**Six-rotor camera aircraft: product brief**

**Who and why**
- Survey firms, police and film crews want stills and live video from above without hiring a helicopter.
- One person carries it, launches it and flies it by GPS hold.

**What it is**
- A black hexacopter, 460 mm between opposite motors, with a steerable camera below.

**Goals**
- Carry a compact camera of up to 180 g, body 90 x 60 x 20 mm, with a 1/4-20 tripod thread, video output and infra-red remote release.
- Aim it from 20° above level to straight down, and hold the horizon through 25° of roll each way.
- Fly for 7 minutes on an 11.1 V lithium pack.
- Full thrust at least 1.8 times the flying weight.

**Limits**
- At most 750 mm across the turning propellers and 300 mm high, for a car boot.
- At most 2.0 kg ready to fly, camera included.
- Body, arms and landing gear black.

**Use and abuse**
- Dry weather, sun, dust; grass and gravel.
- Stands on a 15° slope without tipping.
- A 30 N knock on a foot, an arm's end or the camera cradle breaks nothing.
- A propeller can be changed in the field without tools.
- The battery can be cut off by hand, with the cover on and clear of the propellers.

**Business**
- 100 aircraft a year.
- Works cost at most 2,000 dollars without the camera.

**Maker**
- A small machining and sheet shop that also assembles electronics.
- It doesn't work carbon sheet.
- Moulds must be simple ones that it can mill itself; there is no budget for production injection tools.

---

**1. What the brief asks in newtons**

The first mass budget, with carbon plates, is 1.55 kg. The shop doesn't work carbon sheet. The plates chosen below add about 0.1 kg and heavier parts elsewhere as much again, which brings the estimate to about 1.76 kg, or 17.3 N. The 30 N knock governs the frame: thrust is only 6 N a rotor.

**2. Propellers that fit a 460 mm circle**

Neighbouring motors stand 230 mm apart. A 9 inch propeller (229 mm) would leave 1 mm between tips. An 8 inch one leaves about 27 mm, and the span is about 664 mm.

- At 6 N the ideal power is 6^1.5 / √(2 x 1.2 x 0.0324) = 53 W. At 60 % efficiency that is 88 W, or 0.09 N·m at 9,200 rpm. A stock 2208 outrunner is rated for 0.09 and peaks at 0.13 N·m, so it drives directly.
- The propeller sits on a plain 4.9 mm nose. A stretched O-ring, estimated at 42 N, holds it down against 6 N of lift. It comes off by hand, and lets the propeller slip in a strike.

**3. Arms that don't sag**

A flat aluminium arm of 25 x 2 mm would bend 29 mm under 30 N at the motor. A bought 14 x 12 mm carbon tube has a section modulus of 124 mm³ and sees 30 x 151 / 124 = 37 MPa. It also hides the phase leads.

Each tube lies in two split clamps, 25 mm apart. A dowel through the inner clamp sets its twist and radius, so all motors stand upright.

**4. A hub that opens from above**

Clamp screws enter from below and deck screws from above, into the same tapped upper clamp halves. The upper plate therefore lifts off while the arms stay clamped.

- The lower plate, motor plates, legs, skids and yoke arms take knocks: 7075-T6 aluminium.
- The upper plate, camera cheeks, tray and GPS deck carry less: 2 mm phenolic laminate, which is lighter.

**5. Landing gear tall enough for the camera**

A camera on top of the hub can't look straight down past the frame. It hangs below instead, with its tilt axis 114 mm above the ground, and the lower plate is 171 mm up.

Fixed legs on two skids win over retracting ones, which add drives, mass and cost against the 2,000 dollar limit. The legs lean out 16° to a 244 mm track. With the centre of mass taken as high as 200 mm, the aircraft tips at atan(120/200) = 31°.

A 30 N push square to a leg bends it at its top screw: 30 x 153 / 13.6 mm³ = 340 MPa. The 2.5 mm plate yields near 480 MPa; at 2 mm the stress would be 530 MPa.

**6. Aiming the camera**

Roll is the outer axis and tilt the inner one, each with a 13 g metal-geared servo.

| Axis | Needed to hold the camera | Available |
|---|---|---|
| Tilt | 0.18 x 9.81 x 0.006 = 0.011 N·m, and about 0.006 for the cradle | 0.09 rated, 0.27 stall |
| Roll | at most 0.017 + 0.004 for the off-centre tilt servo | 0.06 rated, 0.18 stall |

- **Tilt** runs through a toothed belt, 20 to 30 teeth. The 115° from 25° up to 90° down take 173° of the servo's 180°. A servo directly on the axis would widen the cradle.
- **Roll** uses a ball link with 18 mm cranks at both ends, so the yoke copies the horn through 30° each way.
- The roll pin turns in two 6 x 10 x 3 mm flanged bearings. A 30 N knock at the tilt axis puts about 130 N on the front one, whose static rating is about 200 N.
- Four rubber mounts carry the whole assembly.

**7. Power, wiring and a clean gyro signal**

- Hover draws an estimated 22 A. Seven minutes with a fifth in reserve ask for 3.2 Ah; a 4 Ah pack gives 4 x 0.8 / 22 = 8.7 minutes. It sits behind the centre to balance the camera.
- Its XT90 socket hangs under the tail, outside the canopy and below the propellers, where a hand can pull the plug.
- The distribution board feeds six 20 A speed controllers in the bays between the arms, beside air windows.
- The flight controller stands on four gel pads: 4 x 0.038 x 64 / 8 = 1.2 N/mm under 20 g gives about 40 Hz. The rotors turn at about 106 Hz in hover.
- Camera leads leave the hub through grommets, are tied above them and hang in slack loops below.
- The six rotor leads share one seven-pole plug at the flight controller: six signals and a common ground. Separate three-pole plugs would fit one another's sockets, and two swapped leads would flip the aircraft at take-off. The seven-pole plug fits no other socket.

**8. A cover without an injection tool**

The canopy is polycarbonate, vacuum formed over a simple tool, trimmed and painted. Notches let it drop over the arms, and two screws hold it. An injection tool would break the maker's limit.

**Making**

- Laser cut 7075: lower plate, motor plates, legs, skids and yoke arms. Bearing seats are reamed and skid edges chamfered.
- Routed phenolic: upper plate, cheeks, tray and GPS deck. The outlines need no dedicated tool.
- Milled 6061-T6: clamps, leg brackets, bearing block and canopy posts. The brackets need an open inside corner with a radius.
- Sawn 6061-T6 bar, drilled and tapped: cross bar and tray rails.
- Bent 5052-H32: the hanger, with one bend.
- Turned: arm plugs, propeller adapters, pivot pins and spacers. The plugs are then milled.
- Acetal: belt pulleys. Moulded EPDM: arm collars, as stepped rings that leave a two-part mould.
- Etched and assembled FR4: distribution board and flight controller. Cut foam: battery cushion.
- Bought: tubes, motors, propellers, servos, bearings, belt, radios, battery, connectors and fasteners.

**Assembly and service**

1. Build each arm: plug, motor plate, motor, tube, collar.
2. Stand the lower clamps on the lower plate, lay in each arm and close its clamps from below.
3. Add leg brackets, rubber mounts, distribution board, speed controllers and battery socket.
4. Bolt on the legs with their skids, then hang the finished camera mount by four screws.
5. Tie the leads and screw on the upper plate. Fit controller, radios, GPS, battery and camera.
6. Check balance, output order and motor directions.
7. Fit the canopy, then the propellers. Plug in the battery last.

**Check against the brief**

- **460 mm between motors:** met.
- **Span 750 mm, height 300 mm:** met, at about 664 and 257 mm.
- **Mass 2.0 kg:** estimated at 1.76 kg with a 140 g camera and 1.80 kg with one of 180 g; to be weighed.
- **Camera:** met for size and holding torque. The back rail stands 22 mm behind the camera's front face, so a 20 mm body fits, with the 3 mm foam pad squeezed. A tripod screw, a video lead and an infra-red trigger serve its thread, output and release.
- **Aim:** met, 25° up to 90° down and 30° of roll each way.
- **Thrust 1.8 times weight:** 36 / 17.7 = 2.0 with a 180 g camera, by estimate; to be tested.
- **Seven minutes:** 8.7 by estimate, a little less with a 180 g camera; to be tested.
- **15° slope:** met, 31°.
- **30 N knock:** not met at the cradle's edges; elsewhere to be tested. The sections worked out above hold; the lower plate, joints and rubber mounts have still to be worked out before release. The weak spots are the cradle's edges. A knock on a side edge twists the roll drive with 30 x 0.05 = 1.5 N·m, against 0.18 at stall; one on the lower edge twists the tilt drive with 30 x 0.037 = 1.1 N·m, against 0.27. Either may strip a servo's gears. Before release each servo needs a friction clutch at its output, slipping between 0.06 and 0.18 N·m, and each axis a stop that catches the cradle before its leads pull tight; the stops' strength has to be worked out, and the knock tried on both edges. The model below has neither the clutches nor the stops.
- **Propeller without tools, battery cut-off by hand:** met. The O-ring needs no tool, and the battery plug's grip lies 211 - 138 = 73 mm below the blades.
- **Black body, arms and landing gear:** met.
- **GPS hold and live video:** to be tested. The GPS sits under the canopy's crown, and the video aerial hangs below the hub.
- **Dry weather, sun and dust:** to be tested. The motors are open for cooling, with only bearing shields against dust.
- **Grass and gravel:** to be tested. The level tray is 114 - 37 = 77 mm up, but the tail of its cable tie only about 34 mm.
- **Cost of 2,000 dollars at 100 a year:** not shown. Stock motors, servos and tubes, flat plates without tools and the formed canopy serve it, but parts, shop hours and moulds have to be added up for that number before release.

**Trade-offs I accept, and hazards still open**

- Aluminium plates cost about 0.1 kg against carbon: 0.24 kg instead of 0.13.
- No low-voltage cut-out protects the pack, since it would drop the aircraft. A buzzer and a forced landing do that job.
- The plugs of roll, tilt and shutter fit one another's sockets. Their order, and that of the cores in the rotors' plug, must be checked before the first flight.
- The battery's own magnetic field at the compass isn't known; the first flights must show that the heading holds. A false heading can steer the aircraft into people, so before release and any free flight the compass must be read at full throttle with the aircraft tied down.

design.py (build123d, millimetres) builds the pieces and their assembly, and ends with product, the parts list, where each made piece names the folder of its shop programs. Its other words: bodies: what moves as one, the first standing still; joins: how the copies of a body hold; joints: a tree, each at 0 in the pose drawn; loops: pins that close a linkage; couples: gears, screws, belts and cables; cables: drawn only; order: each copy with the way it comes from, and how far; show: about six seconds of the product at work; yearly: how many are made in a year; spec: the ratings, loads, sizes and flows of such a product; drives: what moves each axis; tools: tool points with their payload; balances: it walks, flies, swims or balances. Part 1 of 3:

FILE: design.py
"""Six-rotor camera aircraft, 460 mm across the motors. The nose points to -y."""

import functools
import math

from build123d import *


# ---- Layout
ARM_ANGLES = range(0, 360, 60)
BAY_ANGLES = range(30, 360, 60)  # the bays between the arms
ARM_Z = 182
MOTOR_R = 230
BLADE_ANGLES = (99, 163, 214, 271, 135, 213)
SPINS = (1, -1, 1, -1, 1, -1)  # 1: anticlockwise from above
SIDES = (1, -1)

# ---- Sheet and holes
PLATE_T = 2
STRUT_T = 2.5  # legs, skids and yoke arms
SHEET_T, BEND_R = 3, 4  # bent aluminium
CLEAR = {2: 2.2, 2.5: 2.7, 3: 3.2, 4: 4.5}
PITCH = {2: 0.4, 2.5: 0.45, 3: 0.5, 4: 0.7}
CORE = {m: round(m - p, 2) for m, p in PITCH.items()}
LEAD_IN = 0.3
DOWEL_D, DOWEL_L = 2, 6  # ISO 2338
DOWEL_SEAT, DOWEL_CORE = DOWEL_D + 0.02, DOWEL_D - 0.15  # reamed, with room for retaining compound, and the drill before it

# ---- Arms
TUBE_D, TUBE_BORE = 14, 12
TUBE_FROM, TUBE_TO = 44, 214
TUBE_HOLES = (2.05, 2.6)  # in line, for the root's dowel and the plug's screw: they set the motor upright and at its radius
PLUG_D, PLUG_L, PLUG_FLAT, PLUG_SLOT, PLUG_CHAMFER = 11.94, 28, 18, 6.5, 0.5
TONGUE_W = 11.6
TONGUE_SCREWS = (5, 14)  # from the tube's end
PLUG_SCREW = 23  # from the tube's end
COLLAR_D, COLLAR_L, BEAD_D, BEAD_L, COLLAR_GRIP = 16, 6, 20, 3, 0.6
COLLAR_LEAD_IN = 0.6
COLLAR_R = 92.7  # where the bead begins
CLAMP_RADII = (51, 76)
CLAMP_L, CLAMP_W, CLAMP_H, CLAMP_GAP, CLAMP_PITCH = 27, 6, 18, 0.2, 21
CLAMP_DOWEL_TOPS = (2, -0.2)  # above the tube's underside: the inner dowel enters the tube, the outer one stops short

# ---- Hub
LOWER_TOP = ARM_Z - CLAMP_H / 2
LOWER_Z = LOWER_TOP - PLATE_T
UPPER_Z = ARM_Z + CLAMP_H / 2
UPPER_TOP = UPPER_Z + PLATE_T
HUB_R, HUB_HALF = 82, 16  # the plates end this far along each arm, and this far to either side of it
HUB_CORNER = (68, 54)  # of the lower plate, over each leg bracket
STACK = [(x, y) for y in (-19, 19) for x in (-12.5, 12.5)]  # isolators below the lower plate, distribution board above
CENTRE_HOLE, BAY_WINDOW, ARM_WINDOW = 33, (25, 17.5, 13), (17, 22)  # in the lower plate; a bay's window: from, length, width
DROP_X = 27  # servo leads drop through the hub here
WINDOW = (60, 21, 3.5)  # in the upper plate: width, depth, y of its centre
VIDEO_HOLE, VIDEO_HOLE_D = (63.5, -13), 9
GROMMET = (12, 8, 16, 2)  # hole, bore, flange across and thick
AERIAL_AT, AERIAL_L = (73, 24), 28
SMA_D, SMA_PITCH, SMA_HOLE, SMA_FLATS, SMA_NUT_H = 6.35, 0.706, 6.5, 8, 1.8  # SMA bulkhead socket, 1/4-36
SMA_L, SMA_ENGAGED, SMA_CRIMP = 11, 5.5, 7

# ---- Motor: 2208 outrunner with a 3 mm shaft
MOTOR_Z = ARM_Z + PLATE_T / 2
MOTOR_D, BASE_D, BASE_H, CAN_T = 28, 27.4, 4, 1.1
CAN_FROM, CAN_TO, CAP_RIM, CAP_TOP, CAP_HUB = 4.6, 17.6, 18.8, 22, 11
SHAFT_D, SHAFT_TOP = 3, 39.5
MOTOR_HOLES = [(r * math.cos(math.radians(a)), r * math.sin(math.radians(a))) for r, a in ((8, 45), (9.5, 135), (8, 225), (9.5, 315))]
STATOR_D, STATOR_FROM, STATOR_H, STATOR_TEETH, MAGNETS = 22, 7, 8, 12, 14
POST_D, POST_TOP = 10, 17  # the bearing tube
MOTOR_BEARING = (8, 4)  # outside, width
MOTOR_BEARING_Z = (1, 13)
PHASE_D, PHASE_PITCH, PHASE_Z = 1.8, 1.9, 2.7

# ---- Propeller: a stock 8 x 4.5 inch one with a plain 5 mm bore, on a round seat, so that it slips in a strike
ADAPTER_D, ADAPTER_H, ADAPTER_NOSE, ADAPTER_TOP, ADAPTER_SCREW_Z = 10, 6.5, 4.9, 14.7, 3.3
ADAPTER_BORE = SHAFT_D + 0.02
KEEPER_D, KEEPER_BORE, KEEPER_H, KEEPER_SLIT = 4.4, SHAFT_D - 0.04, 1, 0.4  # the ring that keeps the adapter on, should its screws slacken
PROP_HUB_D, PROP_HUB_H, PROP_BORE, PROP_DRAFT = 12, 7, 5, 1
PROP_Z = CAP_TOP + ADAPTER_H + PROP_HUB_H / 2
BLADE_LAND, BLADE_CAMBER = 0.5, 0.045
BLADE = [  # radius, leading edge y and z, trailing edge y and z, thickness
    (4.5, 3, 1.9, -3, -1.9, 2.8),
    (10, 4.3, 2.8, -3.3, -2.3, 2.6),
    (17, 6.7, 4.3, -3.6, -2.9, 2.3),
    (26, 9, 5.3, -4.6, -3.2, 2.1),
    (38, 10.6, 5.1, -6.9, -3.3, 1.8),
    (52, 11.3, 4.1, -9.5, -3.2, 1.6),
    (68, 10.8, 3.1, -10.7, -2.6, 1.5),
    (82, 8.7, 2.5, -10.3, -1.7, 1.3),
    (92, 6.3, 2.1, -9, -0.9, 1.2),
    (98, 4, 1.9, -7.9, -0.3, 1.1),
    (101.5, -1, 1.2, -7.1, 0.1, 1),
]
RING_D = 1.9  # a cord of 2.5, stretched to 1.7 times its length: it holds the propeller down with 42 N, and turns it by the blade roots
RING_OVER, RING_UNDER = (7.3, 4.7, 35.45), (2.2, 8, 23.05)  # where it turns over a blade root, and under a screw

# ---- Canopy
CANOPY_Z, CANOPY_WALL, CANOPY_H, CROWN_Y = 173, 0.9, 83.5, 20
CANOPY = [  # height over the rim, half width, reach to the nose, reach to the tail, fullness, taper to the tail
    (0, 93.2, 93.2, 93.2, 2, 0),
    (4, 92.7, 92.7, 92.7, 2, 0),
    (9, 92.2, 92.2, 92.2, 2, 0),
    (15, 91.8, 91.8, 91.8, 2, 0),
    (22, 91.4, 91.4, 91.4, 2, 0),
    (29, 90.8, 90.4, 91, 2, 0),
    (36, 89.6, 87.6, 90.3, 2, 0),
    (43, 87, 82.4, 89.4, 2.05, 0.02),
    (49, 81.5, 75.5, 88.4, 2.1, 0.04),
    (54, 73.5, 68, 87, 2.2, 0.05),
    (59, 65.5, 59.5, 84, 2.25, 0.06),
    (65, 57.5, 48, 77.5, 2.25, 0.06),
    (71, 49.5, 34, 68, 2.25, 0.06),
    (76, 41, 20, 58, 2.25, 0.06),
    (79.5, 31, 7, 49, 2.2, 0.06),
    (82, 19, -4, 38, 2.1, 0.04),
    (83.2, 8.5, -13, 28, 2, 0),
]
RIM_BAND = (0.3, 4.5)  # a low step round the rim: proud, high
CANOPY_SCREW_Y, CANOPY_SCREW_Z = 91.95, 192
CANOPY_SCREW_L = 8
RELIEF_L, RELIEF_H = 98, 7.5  # the rim is cut higher at both sides, over the legs
POST_W, POST_H, POST_FROM, POST_FACE_R, POST_PITCH, POST_SCREW_Y = 20, 10, 70.5, 90, 13, 74.5
POST_STEP, POST_FOOT, POST_THREAD = 79.2, 4, 7  # it reaches over the upper plate's edge

# ---- Landing gear; u runs along the skid, v up the leaning plane of the legs
LEAN, RAKE = 16, 13.5
TRACK = 244
SKID_CHAMFER = 0.3  # round both faces, where a hand carries it
GEAR_Z = (STRUT_T - SKID_CHAMFER) * math.sin(math.radians(LEAN))
FOOT_U, FOOT_V, FOOT_PITCH = 83, 6, 11
LEG_TOP_V, LEG_FOOT_W, LEG_TOP_W = 176, 11, 17
SKID_H, SKID_TAIL, SKID_CURVE_U, SKID_CURVE_R, SKID_CURVE = 8, 146, -146, 36, 46
LUG_W, LUG_TOP = 12, 22
BRACKET_Y, BRACKET_W, BRACKET_FLANGE, BRACKET_TONGUE = 45, 16, 22, 30
BRACKET_FLANGE_T, BRACKET_TONGUE_T, BRACKET_ROOT_R = 4.5, 3.5, 5
BRACKET_X, BRACKET_PITCH = 57, 9  # its screws in the lower plate
LEG_SCREW_V = 153
CORNER_V = (LOWER_Z - GEAR_Z) / math.cos(math.radians(LEAN))
CORNER_X = TRACK / 2 - CORNER_V * math.sin(math.radians(LEAN))

# ---- Camera mount
PIVOT_Z, TILT_Y, TILT_POSE = 114, -56, 15
LOOK_UP, LOOK_DOWN = 25, 90  # from level; through the belt this takes 173 of the servo's 180 degrees
ISOLATOR_D, ISOLATOR_H, ISOLATOR_STUD, ISOLATOR_DEPTH = 8, 8, 12, 3.5
HANGER_TOP = LOWER_Z - ISOLATOR_H
HANGER_Y, HANGER_W, HANGER_FRONT = 29, 36, -25
HANGER_BEND_Y, HANGER_WEB_Z = HANGER_Y - BEND_R, HANGER_TOP - SHEET_T - BEND_R
HANGER_HOLES = [(y - HANGER_BEND_Y, x, 0) for x, y in STACK]
BLOCK_W, BLOCK_H, BLOCK_L, BLOCK_PITCH, BLOCK_THREAD = 14, 28, 21, 20, 7
ROLL_D, ROLL_BEARING_D, ROLL_FLANGE_D = 6, 10, 11.2  # flanged ball bearing MF106ZZ
TILT_D, TILT_BEARING_D, TILT_FLANGE_D = 4, 8, 9.2  # flanged ball bearing MF84ZZ
BEARING_W, FLANGE_T, RING_WALL = 3, 0.6, 0.9  # of both
ROLL_SEAT, TILT_SEAT = ROLL_BEARING_D + 0.03, TILT_BEARING_D + 0.03  # room for retaining compound
SPIGOT_D, END_PLAY = 5, 0.2  # of the roll pin
TILT_SPACER = (5.5, TILT_D + 0.1, 1.4)  # outside, bore, length
PIN_STEP, JOURNAL_PLAY = 0.4, 0.01  # a pin's head bears on the inner ring alone
PIN_HEADS = {2.5: (7.5, 2, 5.5), 4: (9.5, 7, 8)}  # by thread: diameter, height, across flats
PIN_RELIEFS = {2.5: (1.9, 0.9), 4: (3, 1.5)}  # by thread: diameter, width
CHEEK_X = 51
YOKE_X = CHEEK_X + PLATE_T + TILT_SPACER[2] + FLANGE_T
YOKE_ARM_H, YOKE_EYE_D = 10, 14
BAR_Y, BAR_W, BAR_H, BAR_THREAD = 1, 10, 8, 7
BAR_DOWELS, BAR_DOWEL_DEPTH = ((3, 2), (-3, -2)), 4.5  # y, z: they hold both yoke arms in line
BAR_REAR = BAR_Y + BAR_W / 2
RAIL_W, RAILS = 6, ((-15, -32), (19, 12))  # the tray's front and back rail: y, z from the tilt axis
TRAY_TOP, TRAY_X, TRAY_Y, TRAY_SCREWS = -35, (-45, 50), (-18, 13), (-32, 38)
TRIPOD_SLOT = (-5, 24, 6.6)  # from, to, width: it reaches past the camera's middle
BACK_PAD = (60, 3)  # foam on the back rail, which takes bodies up to 22 thick: length, thickness
DOWEL_R = 6
CRANK_R, LINK_L, BALL_D, BALL_FOOT, BALL_L = 18, 28, 4.8, 4, 6  # roll parallelogram
LINK_Y = BAR_REAR + BALL_FOOT
BELT_PITCH, BELT_TEETH, BELT_W, BELT_BACK, BELT_LAND, BELT_TOOTH = 2, 100, 3, 0.38, 0.25, (0.5, 0.7)  # GT2
BIG_TEETH, SMALL_TEETH, GROOVE_D, GROOVE_DEPTH = 30, 20, 1.2, 0.8
BELT_CENTRES = 74.93  # closes the belt of 100 teeth
BIG_FACE, BIG_FLANGE, BIG_FLANGE_D = 3.2, 0.8, 21
SPACER_RECESS = (8, 0.8)  # in the large pulley
PULLEY_HUB = BIG_FACE + BIG_FLANGE - SPACER_RECESS[1]
PULLEY_X = PULLEY_HUB - CHEEK_X - PLATE_T  # the left cheek's outer face: the belt runs outside it, so that the back rail swings past
RAIL_L = CHEEK_X - PULLEY_X - PLATE_T
RAIL_X = CHEEK_X - RAIL_L / 2
SUNK_HEAD = 5.6  # ISO 10642 M2.5
SMALL_L, SMALL_SOCKET = 5.7, 2.5
TILT_SERVO_Y = TILT_Y + BELT_CENTRES
SERVO_POST_L = 16
ROLL_JOURNAL = BLOCK_L + 2 * FLANGE_T + END_PLAY
ROLL_SPACER = (7, SPIGOT_D + 0.1, round(HANGER_Y + FLANGE_T + END_PLAY / 2 - ROLL_JOURNAL - BAR_REAR, 2))
TILT_JOURNAL = BEARING_W + TILT_SPACER[2] + PLATE_T - 0.2  # it ends short, so that the nut clamps the cheek
PINS = {  # thread, its length, and the shank's steps (diameter, length) from the head on
    "roll": (4, 7.6, [(ROLL_D - JOURNAL_PLAY, ROLL_JOURNAL), (SPIGOT_D - 0.03, BAR_W - 0.4)]),
    "left": (2.5, 3.9, [(TILT_D - JOURNAL_PLAY, TILT_JOURNAL + PULLEY_HUB)]),
    "right": (2.5, 3.9, [(TILT_D - JOURNAL_PLAY, TILT_JOURNAL)]),
}

# ---- Micro servo, 13 g: 21-tooth spline, ears 27.8 apart; the ears' underside is z = 0
SERVO_L, SERVO_W, SERVO_UP, SERVO_DOWN, SERVO_NEAR = 22.8, 12.2, 6.8, 15.9, 6.1
SERVO_EARS, SERVO_EAR_T, SERVO_HOLES = 32.3, 2.5, (8.6, -19.2)
SERVO_BOSS, SPLINE_D, SPLINE_TOP, HORN_T, HORN_TOP = 10.8, 4.8, 13.8, 1.5, 15
SPLINE_TEETH, SPLINE_ROOT, SPLINE_L, SPLINE_PLAY = 21, 4.3, 2.6, 0.04
SERVO_MID = SERVO_NEAR - SERVO_L / 2
SERVO_LEAD = (SERVO_NEAR, 0, 4 - SERVO_DOWN)
SERVO_WINDOW = (SERVO_W + 0.5, SERVO_L + 1.4)  # the lead passes it beside the case
HANGER_SERVO_HOLES = [(BEND_R + SHEET_T, y, PIVOT_Z + LINK_L - HANGER_TOP) for y in SERVO_HOLES]  # tapped M2

# ---- Camera, in the tray's coordinates; tripod socket 1/4-20
CAMERA_X, CAMERA_W, CAMERA_H, CAMERA_FRONT, CAMERA_BACK = 1.5, 90, 60, -6, 13
CAMERA_TOP = TRAY_TOP + CAMERA_H
LENS_X, LENS_Z, LENS_D = 17, -6, 40
TRIPOD_D, TRIPOD_Y = 6.35, 3.5
TIE_X, TIE_W, TIE_T, TIE_HEAD_Y, TIE_TAIL = -14, 7.6, 1.2, -5.5, 36
VIDEO_PLUG = (3, 16, 20)  # y, z, length
TRIGGER_X, TRIGGER = 14, (15, 4, 20)
INFRA_RED_D, INFRA_RED_Z = 3, 19.5  # the trigger's lamp faces the remote receiver in the camera's back

# ---- Electrics under the canopy
BOARD_T, SPACER_H = 1.6, 2.4  # the distribution board lies on the isolators' nuts
POWER_R, POWER_NOTCH, POWER_PAD_R, POWER_PAD_SIDE, POWER_PAD_HOLE = 33, (23, 10), 27.5, 4, 1.9
POWER_Z = LOWER_TOP + SPACER_H
POWER_TOP = POWER_Z + BOARD_T
MAIN_PAD_Y, MAIN_PAD_PITCH, MAIN_PAD_HOLE, MAIN_LEAD_D = 4, 8, 3, 4.4  # 12 AWG from the battery socket
MAIN_CROSS_Y, MAIN_CROSS = 39, {1: (10, 10, 4.5), -1: (0, -30, 0)}  # plus, minus: slant from the socket, slant and dip where they cross
XT90, XT90_PITCH, XT90_FLANGE, XT90_SCREWS = (21, 10.5), 11, (42, 16, 2.5), 32  # XT90E-M panel socket, M3
XT90_CUPS, XT90_SHROUD, XT90_ENGAGED, XT90_GRIP = 3.5, 13, 10, 20  # from the flange's back; the plug's length in the socket and outside it
XT90_Y, XT90_POST = 70, 20  # it hangs under the tail, outside the canopy and below the propellers
XT90_TURN = 180  # its key, the minus side, lies to the right
XT90_Z = LOWER_Z - XT90_POST
POWER_SOCKETS = {"controller": (-13, 3, 5), "video": (13, 4, 2)}  # x, y, poles: only plugs of five and two poles carry the battery's voltage
ESC_FROM, ESC, ESC_TIE_R, ESC_TIE = 43, (30, 20, 7), 57, (2.5, 1)
TIE_HEAD, LEAD_BUNDLE = (4.6, 4.6, 3.6), 3.4  # a tie round the leads over each grommet takes their pull
PAD, PAD_R = (18, 16, 2), 54
ESC_Z = LOWER_TOP + PAD[2]
CONTROL_Y, CONTROL_W, CONTROL_PITCH = -36, 55, 45
GEL = (8, 8, 8)  # four pads of E 38 kPa under the 20 g board: 20 Hz sideways and 41 Hz upright, against rotors at 100 Hz and more
GEL_PLACES = [(x * CONTROL_PITCH / 2, y * CONTROL_PITCH / 2) for y in SIDES for x in SIDES]
CONTROL_Z = UPPER_TOP + GEL[2]
CONTROL_TOP = CONTROL_Z + BOARD_T
ROTOR_CORES = {4: (-3, -11.4), 3: (-2, -11.2), 5: (-1, -4), 2: (1, 11.2), 6: (2, 11.4), 1: (3, 22.6)}  # by rotor: its pole, counted from the plug's middle, and the x where its lead drops
CONTROL_SOCKETS = {
    "roll": (-22.8, 12.5, 3),
    "tilt": (-17.1, 12.5, 3),
    "shutter": (22.8, 12.5, 3),
    "rotors": (0, 12.5, 7),  # one plug for all six, so that no two can be swapped; it lies along x
    "power": (-23.5, 0.5, 5),
    "receiver": (-23.5, -13, 4),
    "gps": (23.5, 0.3, 6),
    "service": (23.5, -13, 4),
}
SOCKET_PITCH, SOCKET_W, SOCKET_H, SOCKET_TOP = 2, 4.5, 6, 8  # JST PH
POLES = {2: "Two", 3: "Three", 4: "Four", 5: "Five", 6: "Six", 7: "Seven"}
PLUG_GRIP = 0.04  # each plug is drawn this much over its socket, for the grip of its spring contacts
BATTERY, BATTERY_Y, CUSHION_T = (106, 44, 32), 36, 3
BATTERY_Z = UPPER_TOP + CUSHION_T
STRAP_W, STRAP_T = 16, 1.2
MAST_X, MAST_Y, MAST_H, DECK_W = 35, 4, 40, 34
DECK_Z = UPPER_TOP + MAST_H
GPS, RADIO, RADIO_R = (32, 32, 7), (30, 19, 8), 61
JACK, MMCX = (2.5, 6, 6, 12, PLUG_GRIP), (2.4, 3, 3.6, 7, 0.01)  # plugs at the transmitter: pin across and long, body across and long, grip

LOW = (Align.CENTER, Align.CENTER, Align.MIN)
HIGH = (Align.CENTER, Align.CENTER, Align.MAX)


def polar(angle, along, across=0, z=0):
    """The point that lies so far along a ray from the centre and so far to its left."""
    c, s = math.cos(math.radians(angle)), math.sin(math.radians(angle))
    return (along * c - across * s, along * s + across * c, z)


def facing(origin, z_dir, x_dir=None):
    return Location(Plane(origin=origin, x_dir=x_dir, z_dir=z_dir))


def tapped(m, depth):
    """Cuts a blind thread and its core hole down from the current locations."""
    Cylinder(m / 2, depth, align=HIGH, mode=Mode.SUBTRACT)
    Cylinder(CORE[m] / 2, depth + 3 * PITCH[m], align=HIGH, mode=Mode.SUBTRACT)


def led_in(d):
    """Cuts a through hole with a lead-in down from the current locations."""
    CounterSinkHole(d / 2, d / 2 + LEAD_IN, counter_sink_angle=90)


CLAMP_DOWELS = [polar(a, r, 0, ARM_Z - TUBE_D / 2 + top - DOWEL_L) for a in ARM_ANGLES for r, top in zip(CLAMP_RADII, CLAMP_DOWEL_TOPS)]
CLAMP_HOLES = [polar(a, r, s * CLAMP_PITCH / 2)[:2] for a in ARM_ANGLES for r in CLAMP_RADII for s in SIDES]
DECK_HOLES = [(x, y) for x, y in CLAMP_HOLES if abs(x) > 20]  # those that the flight controller leaves open, and their opposites
LEGS = [(side, fore) for side in SIDES for fore in (-1, 1)]
BRACKET_HOLES = [(side * BRACKET_X, fore * BRACKET_Y + s * BRACKET_PITCH / 2) for side, fore in LEGS for s in SIDES]
POST_HOLES = [(s * POST_PITCH / 2, fore * POST_SCREW_Y) for fore in (-1, 1) for s in SIDES]
XT90_HOLES = [(s * XT90_SCREWS / 2, XT90_Y) for s in SIDES]
FOOT_HOLES = [(-k * FOOT_PITCH * math.tan(math.radians(RAKE)), k * FOOT_PITCH) for k in (0, 1)]


# ======== Canopy

def contour(z, half, nose, tail, full, taper):
    """One level of the canopy: a full ellipse, a little narrower toward the tail."""
    points = []
    for k in range(24):
        c, s = (math.copysign(abs(v) ** (2 / full), v) for v in polar(15 * k, 1)[:2])
        points.append(Vector(half * c * (1 - taper * s), (tail - nose) / 2 + (tail + nose) / 2 * s, z))
    return Wire([Edge.make_spline(points, periodic=True, parameters=list(range(25)))])


@functools.cache
def dome(wall=0, skirt=0):
    """The canopy's outer body or, with a wall, the room inside it, which runs on below the rim by the skirt."""
    squat = 1 - wall / CANOPY_H
    rows = [(z * squat, half - wall, nose - wall, tail - wall, *shape) for z, half, nose, tail, *shape in CANOPY]
    if skirt:
        rows.insert(0, (-skirt, *(r + 0.15 * skirt for r in rows[0][1:4]), *rows[0][4:]))
    (proud, high), rim = RIM_BAND, CANOPY[0][1] - wall
    with BuildPart() as body:
        add(Solid.make_loft([*(contour(*row) for row in rows), Vertex(0, CROWN_Y, CANOPY_H - wall)]))
        with BuildSketch(Plane.XZ):
            Polygon((0, -skirt), (rim + proud + 0.15 * skirt, -skirt), (rim + proud - 0.12 * high, high), (rim - 2, high + 2), (0, high + 2), align=None)
        revolve()
    return body.part


def make_canopy():
    with BuildPart() as canopy:
        add(dome())
        add(dome(CANOPY_WALL, 4), mode=Mode.SUBTRACT)
        for angle in ARM_ANGLES[:3]:  # notches that drop over the collars
            with BuildSketch(Plane((0, 0, ARM_Z - CANOPY_Z), polar(angle, 0, 1), polar(angle, 1))):
                with Locations((0, -COLLAR_D / 2)):
                    SlotCenterToCenter(COLLAR_D, COLLAR_D, rotation=90)
            extrude(amount=100, both=True, mode=Mode.SUBTRACT)
        with BuildSketch(Plane.YZ):
            with Locations((0, RELIEF_H - COLLAR_D / 2)):
                SlotOverall(RELIEF_L, COLLAR_D)
        extrude(amount=100, both=True, mode=Mode.SUBTRACT)
        with Locations((0, 0, CANOPY_SCREW_Z - CANOPY_Z)):
            Cylinder(CLEAR[4] / 2, 200, rotation=(90, 0, 0), mode=Mode.SUBTRACT)
    return canopy.part


def post_outline():
    with BuildSketch() as outline:
        Circle(POST_FACE_R)  # follows the canopy's wall
        with Locations((0, POST_FROM)):
            Rectangle(POST_W, POST_FACE_R, align=(Align.CENTER, Align.MIN), mode=Mode.INTERSECT)
        fillet(outline.vertices(), 1.5)
    return outline.sketch


def make_canopy_post():
    with BuildPart() as post:
        extrude(post_outline().moved(Pos(0, 0, POST_FOOT)), -POST_H)
        Box(2 * POST_W, 2 * POST_STEP, POST_H, align=HIGH, mode=Mode.SUBTRACT)
        with Locations((0, POST_SCREW_Y, POST_FOOT)), GridLocations(POST_PITCH, 0, 2, 1):
            Hole(2.5 / 2)
        with Locations(facing((0, POST_FACE_R, CANOPY_SCREW_Z - UPPER_TOP), (0, 1, 0))):
            tapped(4, POST_THREAD)
    return post.part


# ======== Hub

def hub_corners():
    return [polar(a, HUB_R, s * HUB_HALF)[:2] for a in ARM_ANGLES for s in (-1, 1)]


def make_lower_plate():
    corners = hub_corners() + [(side * HUB_CORNER[0], fore * HUB_CORNER[1]) for side, fore in LEGS]
    with BuildPart() as plate:
        with BuildSketch() as outline:
            Polygon(*sorted(corners, key=lambda corner: math.atan2(corner[1], corner[0])), align=None)
            fillet(outline.vertices(), 4)
            with Locations(*CLAMP_HOLES, *BRACKET_HOLES):
                Circle(CLEAR[2.5] / 2, mode=Mode.SUBTRACT)
            with Locations(*[place[:2] for place in CLAMP_DOWELS]):
                Circle(DOWEL_D / 2 + 0.05, mode=Mode.SUBTRACT)
            with Locations(*STACK, *XT90_HOLES):
                Circle(CLEAR[3] / 2, mode=Mode.SUBTRACT)
            with Locations(AERIAL_AT):
                Circle(SMA_HOLE / 2, mode=Mode.SUBTRACT)
            Circle(CENTRE_HOLE / 2, mode=Mode.SUBTRACT)  # the battery socket's leads rise here
            with Locations(*[(s * DROP_X, 0) for s in SIDES], VIDEO_HOLE):
                Circle(GROMMET[0] / 2, mode=Mode.SUBTRACT)
            with PolarLocations(ESC_TIE_R, 6, BAY_ANGLES[0]), GridLocations(0, ESC[1] + 3, 1, 2):
                SlotOverall(6, 3, mode=Mode.SUBTRACT)  # for the cable ties
            with PolarLocations(BAY_WINDOW[0] + BAY_WINDOW[1] / 2, 6, BAY_ANGLES[0]):
                RectangleRounded(*BAY_WINDOW[1:], 2.5, mode=Mode.SUBTRACT)  # air to the speed controllers, and an iron to their pads
            with Locations(*[Location(polar(a, sum(CLAMP_RADII) / 2), a) for a in ARM_ANGLES[1:]]):
                RectangleRounded(*ARM_WINDOW, 4, mode=Mode.SUBTRACT)
        extrude(amount=PLATE_T)
    return plate.part


def make_upper_plate():
    with BuildPart() as plate:
        with BuildSketch() as outline:
            Polygon(*hub_corners(), align=None)
            fillet(outline.vertices(), 2)
            with Locations(*DECK_HOLES, *POST_HOLES):
                Circle(CLEAR[2.5] / 2, mode=Mode.SUBTRACT)
            with Locations(*[(s * MAST_X, MAST_Y) for s in SIDES]):
                Circle(CLEAR[3] / 2, mode=Mode.SUBTRACT)
            with Locations((0, WINDOW[2])):
                RectangleRounded(*WINDOW[:2], 3, mode=Mode.SUBTRACT)  # battery strap and leads
            with Locations((0, BATTERY_Y + BATTERY[1] / 2 + 1.5)):
                SlotOverall(STRAP_W + 4, 3, mode=Mode.SUBTRACT)
            with Locations((0, CONTROL_Y - 4)):
                RectangleRounded(18, 44, 6, mode=Mode.SUBTRACT)
            with Locations(*[(s * VIDEO_HOLE[0], VIDEO_HOLE[1]) for s in SIDES]):
                Circle(VIDEO_HOLE_D / 2, mode=Mode.SUBTRACT)
            with Locations(*[Location(polar(a, 68), a) for a in (30, 150)]):
                RectangleRounded(13, 36, 5, mode=Mode.SUBTRACT)  # warm air rises here
        extrude(amount=PLATE_T)
    return plate.part


def clamp_outline():
    with BuildSketch() as outline:
        with Locations((0, CLAMP_GAP / 2)):  # the halves stand apart, so the screws, at 0.25 N m, squeeze the tube
            Rectangle(CLAMP_L, (CLAMP_H - CLAMP_GAP) / 2, align=(Align.CENTER, Align.MIN))
        Circle(TUBE_D / 2, mode=Mode.SUBTRACT)
        chamfer(outline.vertices(), 0.4)
    return outline.sketch


def clamp_half(hole):
    with BuildPart() as half:
        extrude(clamp_outline(), CLAMP_W / 2, both=True)
        with GridLocations(CLAMP_PITCH, 0, 2, 1):
            Cylinder(hole / 2, 2 * CLAMP_H, rotation=(90, 0, 0), mode=Mode.SUBTRACT)
    return half.part


def make_lower_clamp():
    with BuildPart() as half:
        add(clamp_half(CLEAR[2.5]))
        Cylinder(DOWEL_SEAT / 2, 2 * CLAMP_H, rotation=(90, 0, 0), mode=Mode.SUBTRACT)
    return half.part


def make_upper_clamp():  # tapped M2.5: clamp screws from below, deck screws from above, so the upper plate lifts off alone
    return clamp_half(2.5)


# ======== Arms

def make_arm_tube():
    with BuildPart() as tube:
        with BuildSketch(Plane.YZ):
            Circle(TUBE_D / 2)
            Circle(TUBE_BORE / 2, mode=Mode.SUBTRACT)
        extrude(amount=TUBE_FROM - TUBE_TO)
        for x, d in zip((CLAMP_RADII[0] - TUBE_TO, -PLUG_SCREW), TUBE_HOLES):
            with Locations((x, 0, 0)):
                Cylinder(d / 2, TUBE_D, align=HIGH, mode=Mode.SUBTRACT)
    return tube.part


def make_arm_plug():
    with BuildPart() as plug:
        with BuildSketch(Plane.YZ):
            Circle(PLUG_D / 2)
        extrude(amount=-PLUG_L)
        chamfer(plug.edges().group_by(Axis.X)[0], PLUG_CHAMFER)
        with Locations((0, 0, -PLATE_T / 2)):
            Box(2 * PLUG_FLAT, TUBE_D, TUBE_D, align=LOW, mode=Mode.SUBTRACT)  # seat of the motor plate's tongue
            Box(3 * PLUG_L, PLUG_SLOT, TUBE_D, align=LOW, mode=Mode.SUBTRACT)  # way for the phase leads
        with Locations(*[(-x, 0, 0) for x in TONGUE_SCREWS]):
            Hole(2 / 2)
        with Locations((-PLUG_SCREW, 0, 0)):
            Hole(2.5 / 2)
    return plug.part


def make_motor_plate():
    end = TUBE_TO - MOTOR_R
    with BuildPart() as plate:
        with BuildSketch() as outline:
            Circle(MOTOR_D / 2)
            x, y, _ = polar(120, MOTOR_D / 2)
            Polygon((x, y), (end + 1, TONGUE_W / 2), (end - PLUG_FLAT + 0.3, TONGUE_W / 2), (end - PLUG_FLAT + 0.3, -TONGUE_W / 2), (end + 1, -TONGUE_W / 2), (x, -y), align=None)
            fillet(outline.vertices().filter_by_position(Axis.X, -100, end + 2), 1.5)
            Circle(4, mode=Mode.SUBTRACT)  # the shaft's end turns here
            with Locations(*MOTOR_HOLES):
                Circle(CLEAR[3] / 2, mode=Mode.SUBTRACT)
            with Locations(*[(end - x, 0) for x in TONGUE_SCREWS]):
                Circle(CLEAR[2] / 2, mode=Mode.SUBTRACT)
        extrude(amount=PLATE_T)
    return plate.part


def make_arm_collar():
    bore = (TUBE_D - COLLAR_GRIP) / 2
    with BuildPart() as collar:
        with BuildSketch(Plane.XZ) as section:
            Polygon((bore, -COLLAR_L), (COLLAR_D / 2, -COLLAR_L), (COLLAR_D / 2, 0), (BEAD_D / 2, 0), (BEAD_D / 2, BEAD_L), (bore, BEAD_L), align=None)
            fillet(section.vertices().group_by(Axis.X)[-1].sort_by(Axis.Y)[-1], 2.2)
            chamfer(section.vertices().group_by(Axis.X)[0].sort_by(Axis.Y)[-1], COLLAR_LEAD_IN)
        revolve()
    return collar.part


# ======== Motor, a bought unit

def make_motor_base():
    with BuildPart() as base:
        Cylinder(BASE_D / 2, BASE_H, align=LOW)
        chamfer(base.edges().group_by(Axis.Z)[0], 0.6)
        Cylinder(POST_D / 2, POST_TOP, align=LOW)
        Cylinder(MOTOR_BEARING[0] / 2 - 0.6, POST_TOP, align=LOW, mode=Mode.SUBTRACT)
        Cylinder(MOTOR_BEARING[0] / 2, MOTOR_BEARING_Z[0] + MOTOR_BEARING[1], align=LOW, mode=Mode.SUBTRACT)
        with Locations((0, 0, MOTOR_BEARING_Z[1])):
            Cylinder(MOTOR_BEARING[0] / 2, MOTOR_BEARING[1], align=LOW, mode=Mode.SUBTRACT)
        with PolarLocations(BASE_D / 2, 4):
            Box(12, 6.6, 2.2, align=LOW, mode=Mode.SUBTRACT)  # air inlets
        with PolarLocations(9.5, 4):
            Cylinder(2.2, BASE_H, align=LOW, mode=Mode.SUBTRACT)
        with Locations((-BASE_D / 2, 0, 0)):
            Box(12, 6.6, BASE_H, align=LOW, mode=Mode.SUBTRACT)  # the leads leave here
        with Locations(*MOTOR_HOLES):
            Cylinder(3 / 2, BASE_H, align=LOW, mode=Mode.SUBTRACT)
    return base.part


def make_motor_stator():
    with BuildPart() as stator:
        with BuildSketch(Plane.XY.offset(STATOR_FROM)):
            Circle(STATOR_D / 2)
            Circle(STATOR_D / 2 - 0.6, mode=Mode.SUBTRACT)
            with PolarLocations(STATOR_D / 2, STATOR_TEETH, 180 / STATOR_TEETH):
                Rectangle(2, 1.2, mode=Mode.SUBTRACT)
            with PolarLocations(8.2, STATOR_TEETH):
                Rectangle(4.8, 1.8)
            Circle(6.3)
            Circle(POST_D / 2, mode=Mode.SUBTRACT)
        extrude(amount=STATOR_H)
    return stator.part


def make_motor_windings():
    with BuildPart() as coil:
        with BuildSketch(Plane.YZ.offset(6.6)):
            with Locations((0, STATOR_FROM + STATOR_H / 2)):
                SlotOverall(STATOR_H + 4.2, 3.4, rotation=90)
                Rectangle(1.8, STATOR_H, mode=Mode.SUBTRACT)
        extrude(amount=3.5)
    with BuildPart() as windings:
        with PolarLocations(0, STATOR_TEETH):
            add(coil.part)
        with BuildSketch(Plane.XY.offset(BASE_H + 0.4)):  # the wires that link the coils
            Circle(9.4)
            Circle(7.6, mode=Mode.SUBTRACT)
        extrude(amount=1)
        with Locations((-8.7, 0, PHASE_Z - 1)):  # the three soldered ends
            Box(1.6, 5.8, 3, align=LOW)
    return windings.part


def make_motor_bearing():  # 3 x 8 x 4, shielded
    with BuildPart() as bearing:
        Cylinder(MOTOR_BEARING[0] / 2, MOTOR_BEARING[1], align=LOW)
        for z in (0, MOTOR_BEARING[1] - 0.3):
            with BuildSketch(Plane.XY.offset(z)):
                Circle(3.3)
                Circle(2.2, mode=Mode.SUBTRACT)
            extrude(amount=0.3, mode=Mode.SUBTRACT)
        Hole(SHAFT_D / 2 + 0.02)
    return bearing.part


def make_motor_shaft():
    with BuildPart() as shaft:
        with Locations((0, 0, -0.6)):
            Cylinder(SHAFT_D / 2, SHAFT_TOP + 0.6, align=LOW)
        chamfer(shaft.edges().filter_by(GeomType.CIRCLE), 0.3)
        with BuildSketch(Plane.XY.offset(MOTOR_BEARING_Z[0] - 0.05)):  # circlip groove
            Circle(SHAFT_D)
            Circle(2.3 / 2, mode=Mode.SUBTRACT)
        extrude(amount=-0.6, mode=Mode.SUBTRACT)
    return shaft.part


def make_motor_circlip():
    with BuildPart() as clip:
        with BuildSketch(Plane.XY.offset(MOTOR_BEARING_Z[0] - 0.05)):
            Circle(2.6)
            Circle(2.3 / 2, mode=Mode.SUBTRACT)
            Polygon((0, 0), (3, -2.4), (3, 2.4), align=None, mode=Mode.SUBTRACT)
        extrude(amount=-0.6)
    return clip.part


def make_motor_cap():
    rim, shaft, inside = MOTOR_D / 2, SHAFT_D / 2, MOTOR_D / 2 - CAN_T
    with BuildPart() as cap:
        with BuildSketch(Plane.XZ):
            Polygon((shaft, POST_TOP + 0.05), (2.1, POST_TOP + 0.05), (2.1, POST_TOP + 0.6), (4.5, POST_TOP + 0.6), (5, CAP_TOP - 1.6), (inside - 1, CAN_TO + 0.4), (inside - 1, CAN_TO - 1.2),
                    (inside, CAN_TO - 1.2), (inside, CAN_TO), (rim, CAN_TO), (rim, CAP_RIM), (CAP_HUB / 2, CAP_TOP), (shaft, CAP_TOP), align=None)
        revolve()
        with BuildSketch(Plane.XY.offset(CAN_TO + 0.6)) as vents:
            with PolarLocations(9.6, 6, 30):
                Polygon((-3.6, -1.8), (2.9, -5.2), (2.9, 5.2), (-3.6, 1.8), align=None)
            fillet(vents.vertices(), 2)
        extrude(amount=CAP_TOP, mode=Mode.SUBTRACT)
    return cap.part


def make_motor_can():
    with BuildPart() as can:
        with BuildSketch(Plane.XY.offset(CAN_FROM)):
            Circle(MOTOR_D / 2)
            Circle(MOTOR_D / 2 - CAN_T, mode=Mode.SUBTRACT)
        extrude(amount=CAN_TO - CAN_FROM)
    return can.part


def make_motor_magnets():
    with BuildPart() as magnets:
        with BuildSketch(Plane.XY.offset(STATOR_FROM - 1.5)):
            Circle(MOTOR_D / 2 - CAN_T)
            Circle(STATOR_D / 2 + 0.3, mode=Mode.SUBTRACT)
        extrude(amount=STATOR_H + 2)
        with Locations((0, 0, STATOR_FROM - 0.5)), PolarLocations(STATOR_D / 2 + 1, MAGNETS):
            Box(3, 1.2, STATOR_H + 1, align=LOW, mode=Mode.SUBTRACT)  # they stand on their retaining ring
    return magnets.part


# ======== Propellers

def make_propeller_adapter():
    with BuildPart() as adapter:
        Cylinder(ADAPTER_D / 2, ADAPTER_H, align=LOW)
        chamfer(adapter.edges().filter_by(GeomType.CIRCLE), LEAD_IN)
        Cylinder(ADAPTER_NOSE / 2, ADAPTER_TOP, align=LOW)
        chamfer(adapter.edges().group_by(Axis.Z)[-1], LEAD_IN)
        with Locations(Rot(180, 0, 0)):
            led_in(ADAPTER_BORE)
        with Locations((0, 0, ADAPTER_SCREW_Z)):
            Cylinder(3 / 2, 2 * ADAPTER_D, rotation=(90, 0, 0), mode=Mode.SUBTRACT)
    return adapter.part


def blade_point(row, s, face):
    """s runs from -1 at the trailing edge to 1 at the leading edge; face is 1 above, -1 below, 0 on the camber line."""
    r, lead_y, lead_z, trail_y, trail_z, thick = row
    along, bulge = (s + 1) / 2, 1 - s * s
    depth = BLADE_LAND + (thick - BLADE_LAND) * bulge * (1 + 0.4 * s)
    return Vector(r, trail_y + (lead_y - trail_y) * along, trail_z + (lead_z - trail_z) * along + BLADE_CAMBER * (lead_y - trail_y) * bulge + face * depth / 2)


def aerofoil(row):
    above, below = ([blade_point(row, s, face) for s in (-1, -0.5, 0, 0.5, 1)] for face in (1, -1))
    curves = [Edge.make_spline(points, parameters=list(range(5))) for points in (above, below[::-1])]
    return Wire([curves[0], Edge.make_line(above[-1], below[-1]), curves[1], Edge.make_line(below[0], above[0])])


@functools.cache
def make_propeller_ccw():
    blade = Solid.make_loft([aerofoil(row) for row in BLADE])
    with BuildPart() as propeller:
        with BuildSketch(Plane.XZ):
            end = PROP_HUB_D / 2 - PROP_HUB_H / 2 * math.tan(math.radians(PROP_DRAFT))
            Polygon((PROP_BORE / 2, -PROP_HUB_H / 2), (end, -PROP_HUB_H / 2), (PROP_HUB_D / 2, 0), (end, PROP_HUB_H / 2), (PROP_BORE / 2, PROP_HUB_H / 2), align=None)
        revolve()
        with PolarLocations(0, 2):
            add(blade)
    return propeller.part


def make_propeller_cw():
    with BuildPart() as propeller:
        add(mirror(make_propeller_ccw(), Plane.XZ, mode=Mode.PRIVATE))
    return propeller.part


def make_propeller_ring():
    turns = [(RING_OVER, 1, 1), (RING_UNDER, 1, 1), (RING_UNDER, -1, 1), (RING_OVER, -1, 1), (RING_OVER, -1, -1), (RING_UNDER, -1, -1), (RING_UNDER, 1, -1), (RING_OVER, 1, -1)]
    with BuildPart() as ring:
        with BuildLine() as path:
            FilletPolyline(*[(sx * x, sy * y, z) for (x, y, z), sx, sy in turns], radius=2.2, close=True)
        for edge in path.edges():
            with BuildSketch(Plane(edge @ 0, z_dir=edge % 0)):
                Circle(RING_D / 2)
            sweep(path=edge)
    return ring.part


def make_keeper_ring():
    with BuildPart() as ring:
        add(sleeve(KEEPER_D, KEEPER_BORE, KEEPER_H))
        Box(KEEPER_D, KEEPER_SLIT, KEEPER_H, align=(Align.MIN, Align.CENTER, Align.MIN), mode=Mode.SUBTRACT)  # it springs open over the shaft
    return ring.part


# ======== Landing gear

def make_leg():
    rise = LEG_TOP_V - FOOT_V
    top = -rise * math.tan(math.radians(RAKE))
    x, y, _ = polar(RAKE, LEG_FOOT_W / 2)
    with BuildPart() as leg:
        with BuildSketch() as outline:
            with BuildLine():
                Polyline((x, y), (top + LEG_TOP_W / 2, rise), (top - LEG_TOP_W / 2, rise), (-x, -y))
                RadiusArc((-x, -y), (y, -x), -LEG_FOOT_W / 2)
                RadiusArc((y, -x), (x, y), -LEG_FOOT_W / 2)
            make_face()
            fillet(outline.vertices().group_by(Axis.Y)[-1], 3)
            with Locations(*FOOT_HOLES):
                Circle(CLEAR[2.5] / 2, mode=Mode.SUBTRACT)
            with Locations((BRACKET_Y - FOOT_U, LEG_SCREW_V - FOOT_V)):
                Circle(CLEAR[3] / 2, mode=Mode.SUBTRACT)
        extrude(amount=STRUT_T)
    return leg.part


def make_skid():
    slant = math.tan(math.radians(RAKE))
    with BuildPart() as skid:
        with BuildSketch() as outline:
            with BuildLine() as middle:
                runner = Line((SKID_TAIL - SKID_H / 2, SKID_H / 2), (SKID_CURVE_U, SKID_H / 2))
                JernArc(runner @ 1, runner % 1, SKID_CURVE_R, -SKID_CURVE)  # the upturned nose
            SlotArc(middle.wire(), SKID_H)
            for fore in (-1, 1):  # lugs for the legs
                corners = [(FOOT_U + (FOOT_V - v) * slant + s * LUG_W / 2, v) for s, v in ((-1, 2), (1, 2), (1, LUG_TOP), (-1, LUG_TOP))]
                Polygon(*[(fore * u, v) for u, v in corners[::fore]], align=None)
            fillet([v for v in outline.vertices() if abs(v.Y - SKID_H) < 0.01 and abs(abs(v.X) - FOOT_U) < LUG_W], 7)
            fillet([v for v in outline.vertices() if abs(v.Y - LUG_TOP) < 0.01], 3)
            with Locations(*[(fore * (FOOT_U + u), FOOT_V + v) for fore in (-1, 1) for u, v in FOOT_HOLES]):
                Circle(CLEAR[2.5] / 2, mode=Mode.SUBTRACT)
        extrude(amount=STRUT_T)
        chamfer([edge for face in skid.faces().filter_by(Plane.XY) for edge in face.outer_wire().edges()], SKID_CHAMFER)
    return skid.part


def bracket_outline():
    """x runs outward and y upward from the corner between the lower plate and the leg."""
    down, lean = LEAN - 90, math.radians(LEAN)
    root = polar(down, (BRACKET_FLANGE_T - BRACKET_TONGUE_T * math.sin(lean)) / math.cos(lean), -BRACKET_TONGUE_T)
    with BuildSketch() as outline:
        Polygon((0, 0), (-BRACKET_FLANGE, 0), (-BRACKET_FLANGE, -BRACKET_FLANGE_T), root[:2], polar(down, BRACKET_TONGUE, -BRACKET_TONGUE_T)[:2], polar(down, BRACKET_TONGUE)[:2], align=None)
        fillet(outline.vertices().sort_by_distance(root)[0], BRACKET_ROOT_R)
    return outline.sketch


def bracket_holes():
    """The places of the two threads in the flange, and of the leg screw's hole."""
    return [facing((BRACKET_X - CORNER_X, 0, s * BRACKET_PITCH / 2), (0, 1, 0)) for s in SIDES], facing(polar(LEAN - 90, CORNER_V - LEG_SCREW_V), polar(LEAN, 1))


def make_leg_bracket():
    threads, leg_screw = bracket_holes()
    with BuildPart() as bracket:
        extrude(bracket_outline(), BRACKET_W / 2, both=True)
        with Locations(*threads):
            Hole(2.5 / 2, BRACKET_FLANGE_T)
        with Locations(leg_screw):
            Hole(CLEAR[3] / 2, BRACKET_TONGUE_T)
    return bracket.part


# ======== Camera mount

def bent(flange, web, width, angle):
    """A sheet with one bend. The flange ends at x = 0 with its top on z = 0; the web's sketch starts at x = 0 where the bend ends."""
    hinge = Axis((0, 0, -SHEET_T - BEND_R), (0, 1, 0))
    with BuildPart() as sheet:
        extrude(flange, SHEET_T, dir=(0, 0, -1))
        with BuildSketch(Plane.YZ):
            Rectangle(width, SHEET_T, align=(Align.CENTER, Align.MAX))
        revolve(axis=hinge, revolution_arc=angle)
        add(extrude(web, SHEET_T, dir=(0, 0, -1), mode=Mode.PRIVATE).rotate(hinge, angle))
    return sheet.part


def hanger_faces():
    pivot, servo = HANGER_WEB_Z - PIVOT_Z, HANGER_WEB_Z - PIVOT_Z - LINK_L
    with BuildSketch() as flange:
        Rectangle(HANGER_BEND_Y - HANGER_FRONT, HANGER_W, align=(Align.MAX, Align.CENTER))
        fillet(flange.vertices().group_by(Axis.X)[0], 5)
        with Locations((-HANGER_BEND_Y, 0)):
            RectangleRounded(30, 18, 8, mode=Mode.SUBTRACT)
    with BuildSketch() as web:
        half, foot = HANGER_W / 2, pivot + BLOCK_H / 2 + 1
        Polygon((0, -half), (3, -half), (servo - 5, -25), (servo + 9, -25), (pivot - 6, -10), (foot, -10), (foot, 10), (pivot - 13, 10), (servo + 7, 15), (servo - 5, 15), (3, half), (0, half), align=None)
        fillet(web.vertices().filter_by_position(Axis.X, 2, 100), 3)
        with Locations((servo, SERVO_MID)):
            RectangleRounded(*SERVO_WINDOW, 0.5, mode=Mode.SUBTRACT)
        with Locations((pivot, 0)):
            Circle(ROLL_FLANGE_D / 2 + 0.4, mode=Mode.SUBTRACT)
            with GridLocations(BLOCK_PITCH, 0, 2, 1):
                Circle(CLEAR[2.5] / 2, mode=Mode.SUBTRACT)
    return flange.sketch, web.sketch


def make_hanger():
    with BuildPart() as hanger:
        add(bent(*hanger_faces(), HANGER_W, 90))
        with Locations(*HANGER_HOLES):
            Hole(CLEAR[3] / 2, SHEET_T)
        with Locations(*[facing(place, (1, 0, 0)) for place in HANGER_SERVO_HOLES]):
            Hole(2 / 2, SHEET_T)
    return hanger.part


def block_outline():
    with BuildSketch() as outline:
        SlotOverall(BLOCK_H, BLOCK_W)
    return outline.sketch


def make_bearing_block():
    with BuildPart() as block:
        extrude(block_outline(), -BLOCK_L)
        Hole(ROLL_SEAT / 2)
        chamfer([e for e in block.edges().filter_by(GeomType.CIRCLE) if e.is_closed], LEAD_IN)
        with GridLocations(BLOCK_PITCH, 0, 2, 1):
            tapped(2.5, BLOCK_THREAD)
    return block.part


def make_cross_bar():
    with BuildPart() as bar:
        Box(2 * YOKE_X, BAR_W, BAR_H)
        with Locations(*[facing((s * YOKE_X, 0, 0), (s, 0, 0)) for s in SIDES]):
            tapped(2.5, BAR_THREAD)
        with Locations(*[facing((s * YOKE_X, y, z), (s, 0, 0)) for s in SIDES for y, z in BAR_DOWELS]):
            Hole(DOWEL_SEAT / 2, BAR_DOWEL_DEPTH)
            Hole(DOWEL_CORE / 2, BAR_DOWEL_DEPTH + 1)
        with Locations(facing((0, BAR_W / 2, 0), (0, 1, 0))):
            led_in(SPIGOT_D)  # for the roll pin
        with Locations((CRANK_R, 0, 0)):
            Cylinder(2 / 2, BAR_W, rotation=(90, 0, 0), mode=Mode.SUBTRACT)  # for the link's ball
    return bar.part


def arm_dowels():
    return [(BAR_Y - TILT_Y + y, z) for y, z in BAR_DOWELS]


def yoke_plate(reach):
    with BuildPart() as arm:
        with BuildSketch() as outline:
            Circle(YOKE_EYE_D / 2)
            Rectangle(reach, YOKE_ARM_H, align=(Align.MIN, Align.CENTER))
            fillet(outline.vertices().filter_by_position(Axis.X, 1, YOKE_EYE_D / 2 - 0.5), 10)
            fillet(outline.vertices().group_by(Axis.X)[-1], 4)
            with Locations((BAR_Y - TILT_Y, 0)):
                Circle(CLEAR[2.5] / 2, mode=Mode.SUBTRACT)
            with Locations(*arm_dowels()):
                Circle(DOWEL_SEAT / 2, mode=Mode.SUBTRACT)
        extrude(amount=STRUT_T)
        with Locations((0, 0, STRUT_T), Rot(180, 0, 0)):
            led_in(TILT_SEAT)
    return arm.part


def make_yoke_arm():
    return yoke_plate(BAR_REAR - TILT_Y + 2)

def make_servo_arm():  # the yoke's left arm, which runs on to carry the tilt servo
    with BuildPart() as arm:
        add(yoke_plate(BELT_CENTRES - SERVO_HOLES[1] + 5))
        with BuildSketch():
            with Locations(*[(BELT_CENTRES - x, 0) for x in SERVO_HOLES]):
                SlotOverall(CLEAR[2] + 1.4, CLEAR[2])  # slots to tighten the belt
            with Locations((BELT_CENTRES, 0)):
                Circle(3)  # a driver reaches the pulley's screw
        extrude(amount=STRUT_T, mode=Mode.SUBTRACT)
    return arm.part


def cheek_outline():
    (front_y, front_z), (back_y, back_z) = RAILS
    with BuildSketch() as outline:
        Polygon((front_y - 4.5, TRAY_TOP - PLATE_T), (10, TRAY_TOP - PLATE_T), (10, -4), (back_y + 4.5, back_z - 4), (back_y + 4.5, back_z + 4.5), (back_y - 4.5, back_z + 4.5),
                (9, 10), (-10, 7), (-10, -13), (front_y - 4.5, front_z + 5), align=None)
        fillet(outline.vertices(), 4)
    return outline.sketch


def make_cheek():
    with BuildPart() as cheek:
        extrude(cheek_outline(), PLATE_T)
        with Locations(*RAILS):
            Hole(CLEAR[2.5] / 2)
        with Locations((0, 0, PLATE_T)):
            led_in(TILT_D)
    return cheek.part


def make_pulley_cheek():
    with BuildPart() as cheek:
        extrude(cheek_outline(), PLATE_T)
        with Locations((0, -DOWEL_R)):
            Hole(DOWEL_D / 2)
        with Locations(*[Pos(place) * Rot(180, 0, 0) for place in RAILS]):  # the heads lie flush under the belt
            CounterSinkHole(CLEAR[2.5] / 2, SUNK_HEAD / 2, counter_sink_angle=90)
        with Locations(Rot(180, 0, 0)):
            led_in(TILT_D)
    return cheek.part


def make_tray_rail():
    with BuildPart() as rail:
        Box(RAIL_L, RAIL_W, RAIL_W)
        with Locations(*[facing((s * RAIL_L / 2, 0, 0), (s, 0, 0)) for s in SIDES]):
            tapped(2.5, BAR_THREAD)
        with Locations(*[(x - RAIL_X, 0, RAIL_W / 2) for x in TRAY_SCREWS]):
            Hole(2.5 / 2)
    return rail.part


def make_tray():
    with BuildPart() as tray:
        with BuildSketch():
            with Locations((sum(TRAY_X) / 2, sum(TRAY_Y) / 2)):
                RectangleRounded(TRAY_X[1] - TRAY_X[0], TRAY_Y[1] - TRAY_Y[0], 3)
            with Locations(*[(x, RAILS[0][0]) for x in TRAY_SCREWS]):
                Circle(CLEAR[2.5] / 2, mode=Mode.SUBTRACT)
            with Locations((sum(TRIPOD_SLOT[:2]) / 2, TRIPOD_Y)):
                SlotOverall(TRIPOD_SLOT[1] - TRIPOD_SLOT[0], TRIPOD_SLOT[2], mode=Mode.SUBTRACT)  # for the 1/4-20 screw
            with Locations((sum(TRAY_X) / 2, -8.5)):
                SlotOverall(78, 6, mode=Mode.SUBTRACT)
        extrude(amount=PLATE_T)
    return tray.part


def pitch_radius(teeth):
    return teeth * BELT_PITCH / (2 * math.pi)


def belt_point(s, out):
    """The point s along the belt from the top of the large pulley, and so far outside its pitch line."""
    big, small = pitch_radius(BIG_TEETH), pitch_radius(SMALL_TEETH)
    lean = math.asin((big - small) / BELT_CENTRES)
    run, wrap = BELT_CENTRES * math.cos(lean), small * (math.pi - 2 * lean)
    if s < run:
        return polar(90 - math.degrees(lean), big + out, -s)[:2]
    if s < run + wrap:
        x, y, _ = polar(90 - math.degrees(lean + (s - run) / small), small + out)
        return BELT_CENTRES + x, y
    if s < 2 * run + wrap:
        return polar(math.degrees(lean) - 90, big + out, 2 * run + wrap - s)[:2]
    return polar(math.degrees(lean - (s - 2 * run - wrap) / big) - 90, big + out)[:2]


def groove_places(teeth):
    return [polar(360 * k / teeth, pitch_radius(teeth) - BELT_LAND - GROOVE_DEPTH + GROOVE_D / 2)[:2] for k in range(teeth)]


def toothed(teeth):
    with BuildSketch() as wheel:
        Circle(pitch_radius(teeth) - BELT_LAND)
        with Locations(*groove_places(teeth)):
            Circle(GROOVE_D / 2, mode=Mode.SUBTRACT)
    return wheel.sketch


def make_tray_pulley():
    with BuildPart() as pulley:
        extrude(toothed(BIG_TEETH), -BIG_FACE)
        with Locations((0, 0, -BIG_FACE)):
            Cylinder(BIG_FLANGE_D / 2, BIG_FLANGE, align=HIGH)
        Hole(TILT_D / 2)
        with Locations((0, 0, -PULLEY_HUB)):
            Cylinder(SPACER_RECESS[0] / 2, SPACER_RECESS[1], align=HIGH, mode=Mode.SUBTRACT)
        with Locations((DOWEL_R, 0)):
            Hole(2 / 2)
    return pulley.part


def spline_corners(play=0):
    """The servo's 21-tooth spline, with a tooth on the x axis."""
    return [polar(180 * k / SPLINE_TEETH, ((SPLINE_ROOT if k % 2 else SPLINE_D) + play) / 2)[:2] for k in range(2 * SPLINE_TEETH)]


def spline_outline(play=0):
    with BuildSketch() as outline:
        Polygon(*spline_corners(play), align=None)
    return outline.sketch


def make_servo_pulley():
    with BuildPart() as pulley:
        extrude(toothed(SMALL_TEETH), -SMALL_L)
        extrude(spline_outline(SPLINE_PLAY), -SMALL_SOCKET, mode=Mode.SUBTRACT)
        Hole(CLEAR[2] / 2)
    return pulley.part


def make_belt():
    half, depth = BELT_TOOTH
    tooth = [(-half, 0), (-half / 2, depth), (half / 2, depth), (half, 0)]
    inside = [belt_point(k * BELT_PITCH + 1 + s, -BELT_LAND - h) for k in range(BELT_TEETH) for s, h in tooth]
    big, small = (pitch_radius(n) + BELT_BACK for n in (BIG_TEETH, SMALL_TEETH))
    (x0, y0), (x1, y1) = belt_point(0, BELT_BACK), belt_point(math.sqrt(BELT_CENTRES**2 - (big - small) ** 2), BELT_BACK)
    with BuildPart() as belt:
        with BuildSketch():
            with BuildLine():
                Line((x0, y0), (x1, y1))
                ThreePointArc((x1, y1), (BELT_CENTRES + small, 0), (x1, -y1))
                Line((x1, -y1), (x0, -y0))
                ThreePointArc((x0, -y0), (-big, 0), (x0, y0))
            make_face()
            Polygon(*inside[::-1], align=None, mode=Mode.SUBTRACT)
        extrude(amount=BELT_W / 2, both=True)
    return belt.part


def pin_profile(m, thread, steps):
    """Radius and height round a pivot pin, from the head's top to the tip; the head bears on z = 0."""
    (head_d, head_h, _), (core_d, relief), collar = PIN_HEADS[m], PIN_RELIEFS[m], (steps[0][0] + JOURNAL_PLAY) / 2 + 0.75
    top, z = PIN_STEP + head_h, 0
    profile = [(head_d / 2 - 0.3, top), (head_d / 2, top - 0.3), (head_d / 2, PIN_STEP), (collar, PIN_STEP), (collar, 0)]
    for d, length in steps:
        profile += [(d / 2, z), (d / 2, z - length)]
        z -= length
    end, _ = profile.pop()
    return [*profile, (end, z + 0.3), (end - 0.3, z), (core_d / 2, z), (core_d / 2, z - relief), (m / 2, z - relief), (m / 2, z - thread + 0.4), (m / 2 - 0.4, z - thread)]


def pivot_pin(m, thread, steps):
    profile, (head_d, head_h, flats) = pin_profile(m, thread, steps), PIN_HEADS[m]
    with BuildPart() as pin:
        with BuildSketch(Plane.XZ):
            Polygon((0, profile[-1][1]), *profile[::-1], (0, profile[0][1]), align=None)
        revolve()
        with Locations((0, 0, PIN_STEP)), GridLocations(0, flats + head_d, 1, 2):
            Box(head_d, head_d, head_h, align=LOW, mode=Mode.SUBTRACT)  # flats for a spanner
    return pin.part


def make_roll_pin():
    return pivot_pin(*PINS["roll"])


def make_pulley_pin():
    return pivot_pin(*PINS["left"])


def make_tilt_pin():
    return pivot_pin(*PINS["right"])


def make_roll_spacer():
    return sleeve(*ROLL_SPACER)


def make_tilt_spacer():
    return sleeve(*TILT_SPACER)


# ======== Boards and small plates

def make_power_board():
    with BuildPart() as board:
        with BuildSketch() as outline:
            Circle(POWER_R)
            with GridLocations(2 * POWER_R, 0, 2, 1):
                RectangleRounded(2 * (POWER_R - POWER_NOTCH[0]), POWER_NOTCH[1], 2, mode=Mode.SUBTRACT)  # the servo leads pass here
            with Locations(*STACK):
                Circle(CLEAR[3] / 2, mode=Mode.SUBTRACT)
            with Locations((0, MAIN_PAD_Y)), GridLocations(MAIN_PAD_PITCH, 0, 2, 1):
                Circle(MAIN_PAD_HOLE / 2, mode=Mode.SUBTRACT)  # for the battery socket's leads
            with PolarLocations(POWER_PAD_R, 6, BAY_ANGLES[0]), GridLocations(0, 2 * POWER_PAD_SIDE, 1, 2):
                Circle(POWER_PAD_HOLE / 2, mode=Mode.SUBTRACT)  # for the speed controllers' leads
        extrude(amount=BOARD_T)
    return board.part


def make_control_board():
    with BuildPart() as board:
        with BuildSketch():
            RectangleRounded(CONTROL_W, CONTROL_W, 3)
        extrude(amount=BOARD_T)
    return board.part


def make_gps_deck():
    with BuildPart() as deck:
        with BuildSketch() as outline:
            Rectangle(DECK_W, DECK_W)
            Rectangle(2 * MAST_X + 10, 10)
            fillet(outline.vertices(), 4)
            with GridLocations(2 * MAST_X, 0, 2, 1):
                Circle(CLEAR[3] / 2, mode=Mode.SUBTRACT)
        extrude(amount=PLATE_T)
    return deck.part


def make_battery_cushion():
    with BuildPart() as cushion:
        with BuildSketch():
            RectangleRounded(BATTERY[0] - 16, BATTERY[1] - 2, 5)
            with Locations(*[(x, y - BATTERY_Y) for x, y in DECK_HOLES if abs(x) < 40 and abs(y - BATTERY_Y) < 18]):
                Circle(4, mode=Mode.SUBTRACT)  # clear of the deck screws
        extrude(amount=CUSHION_T)
    return cushion.part
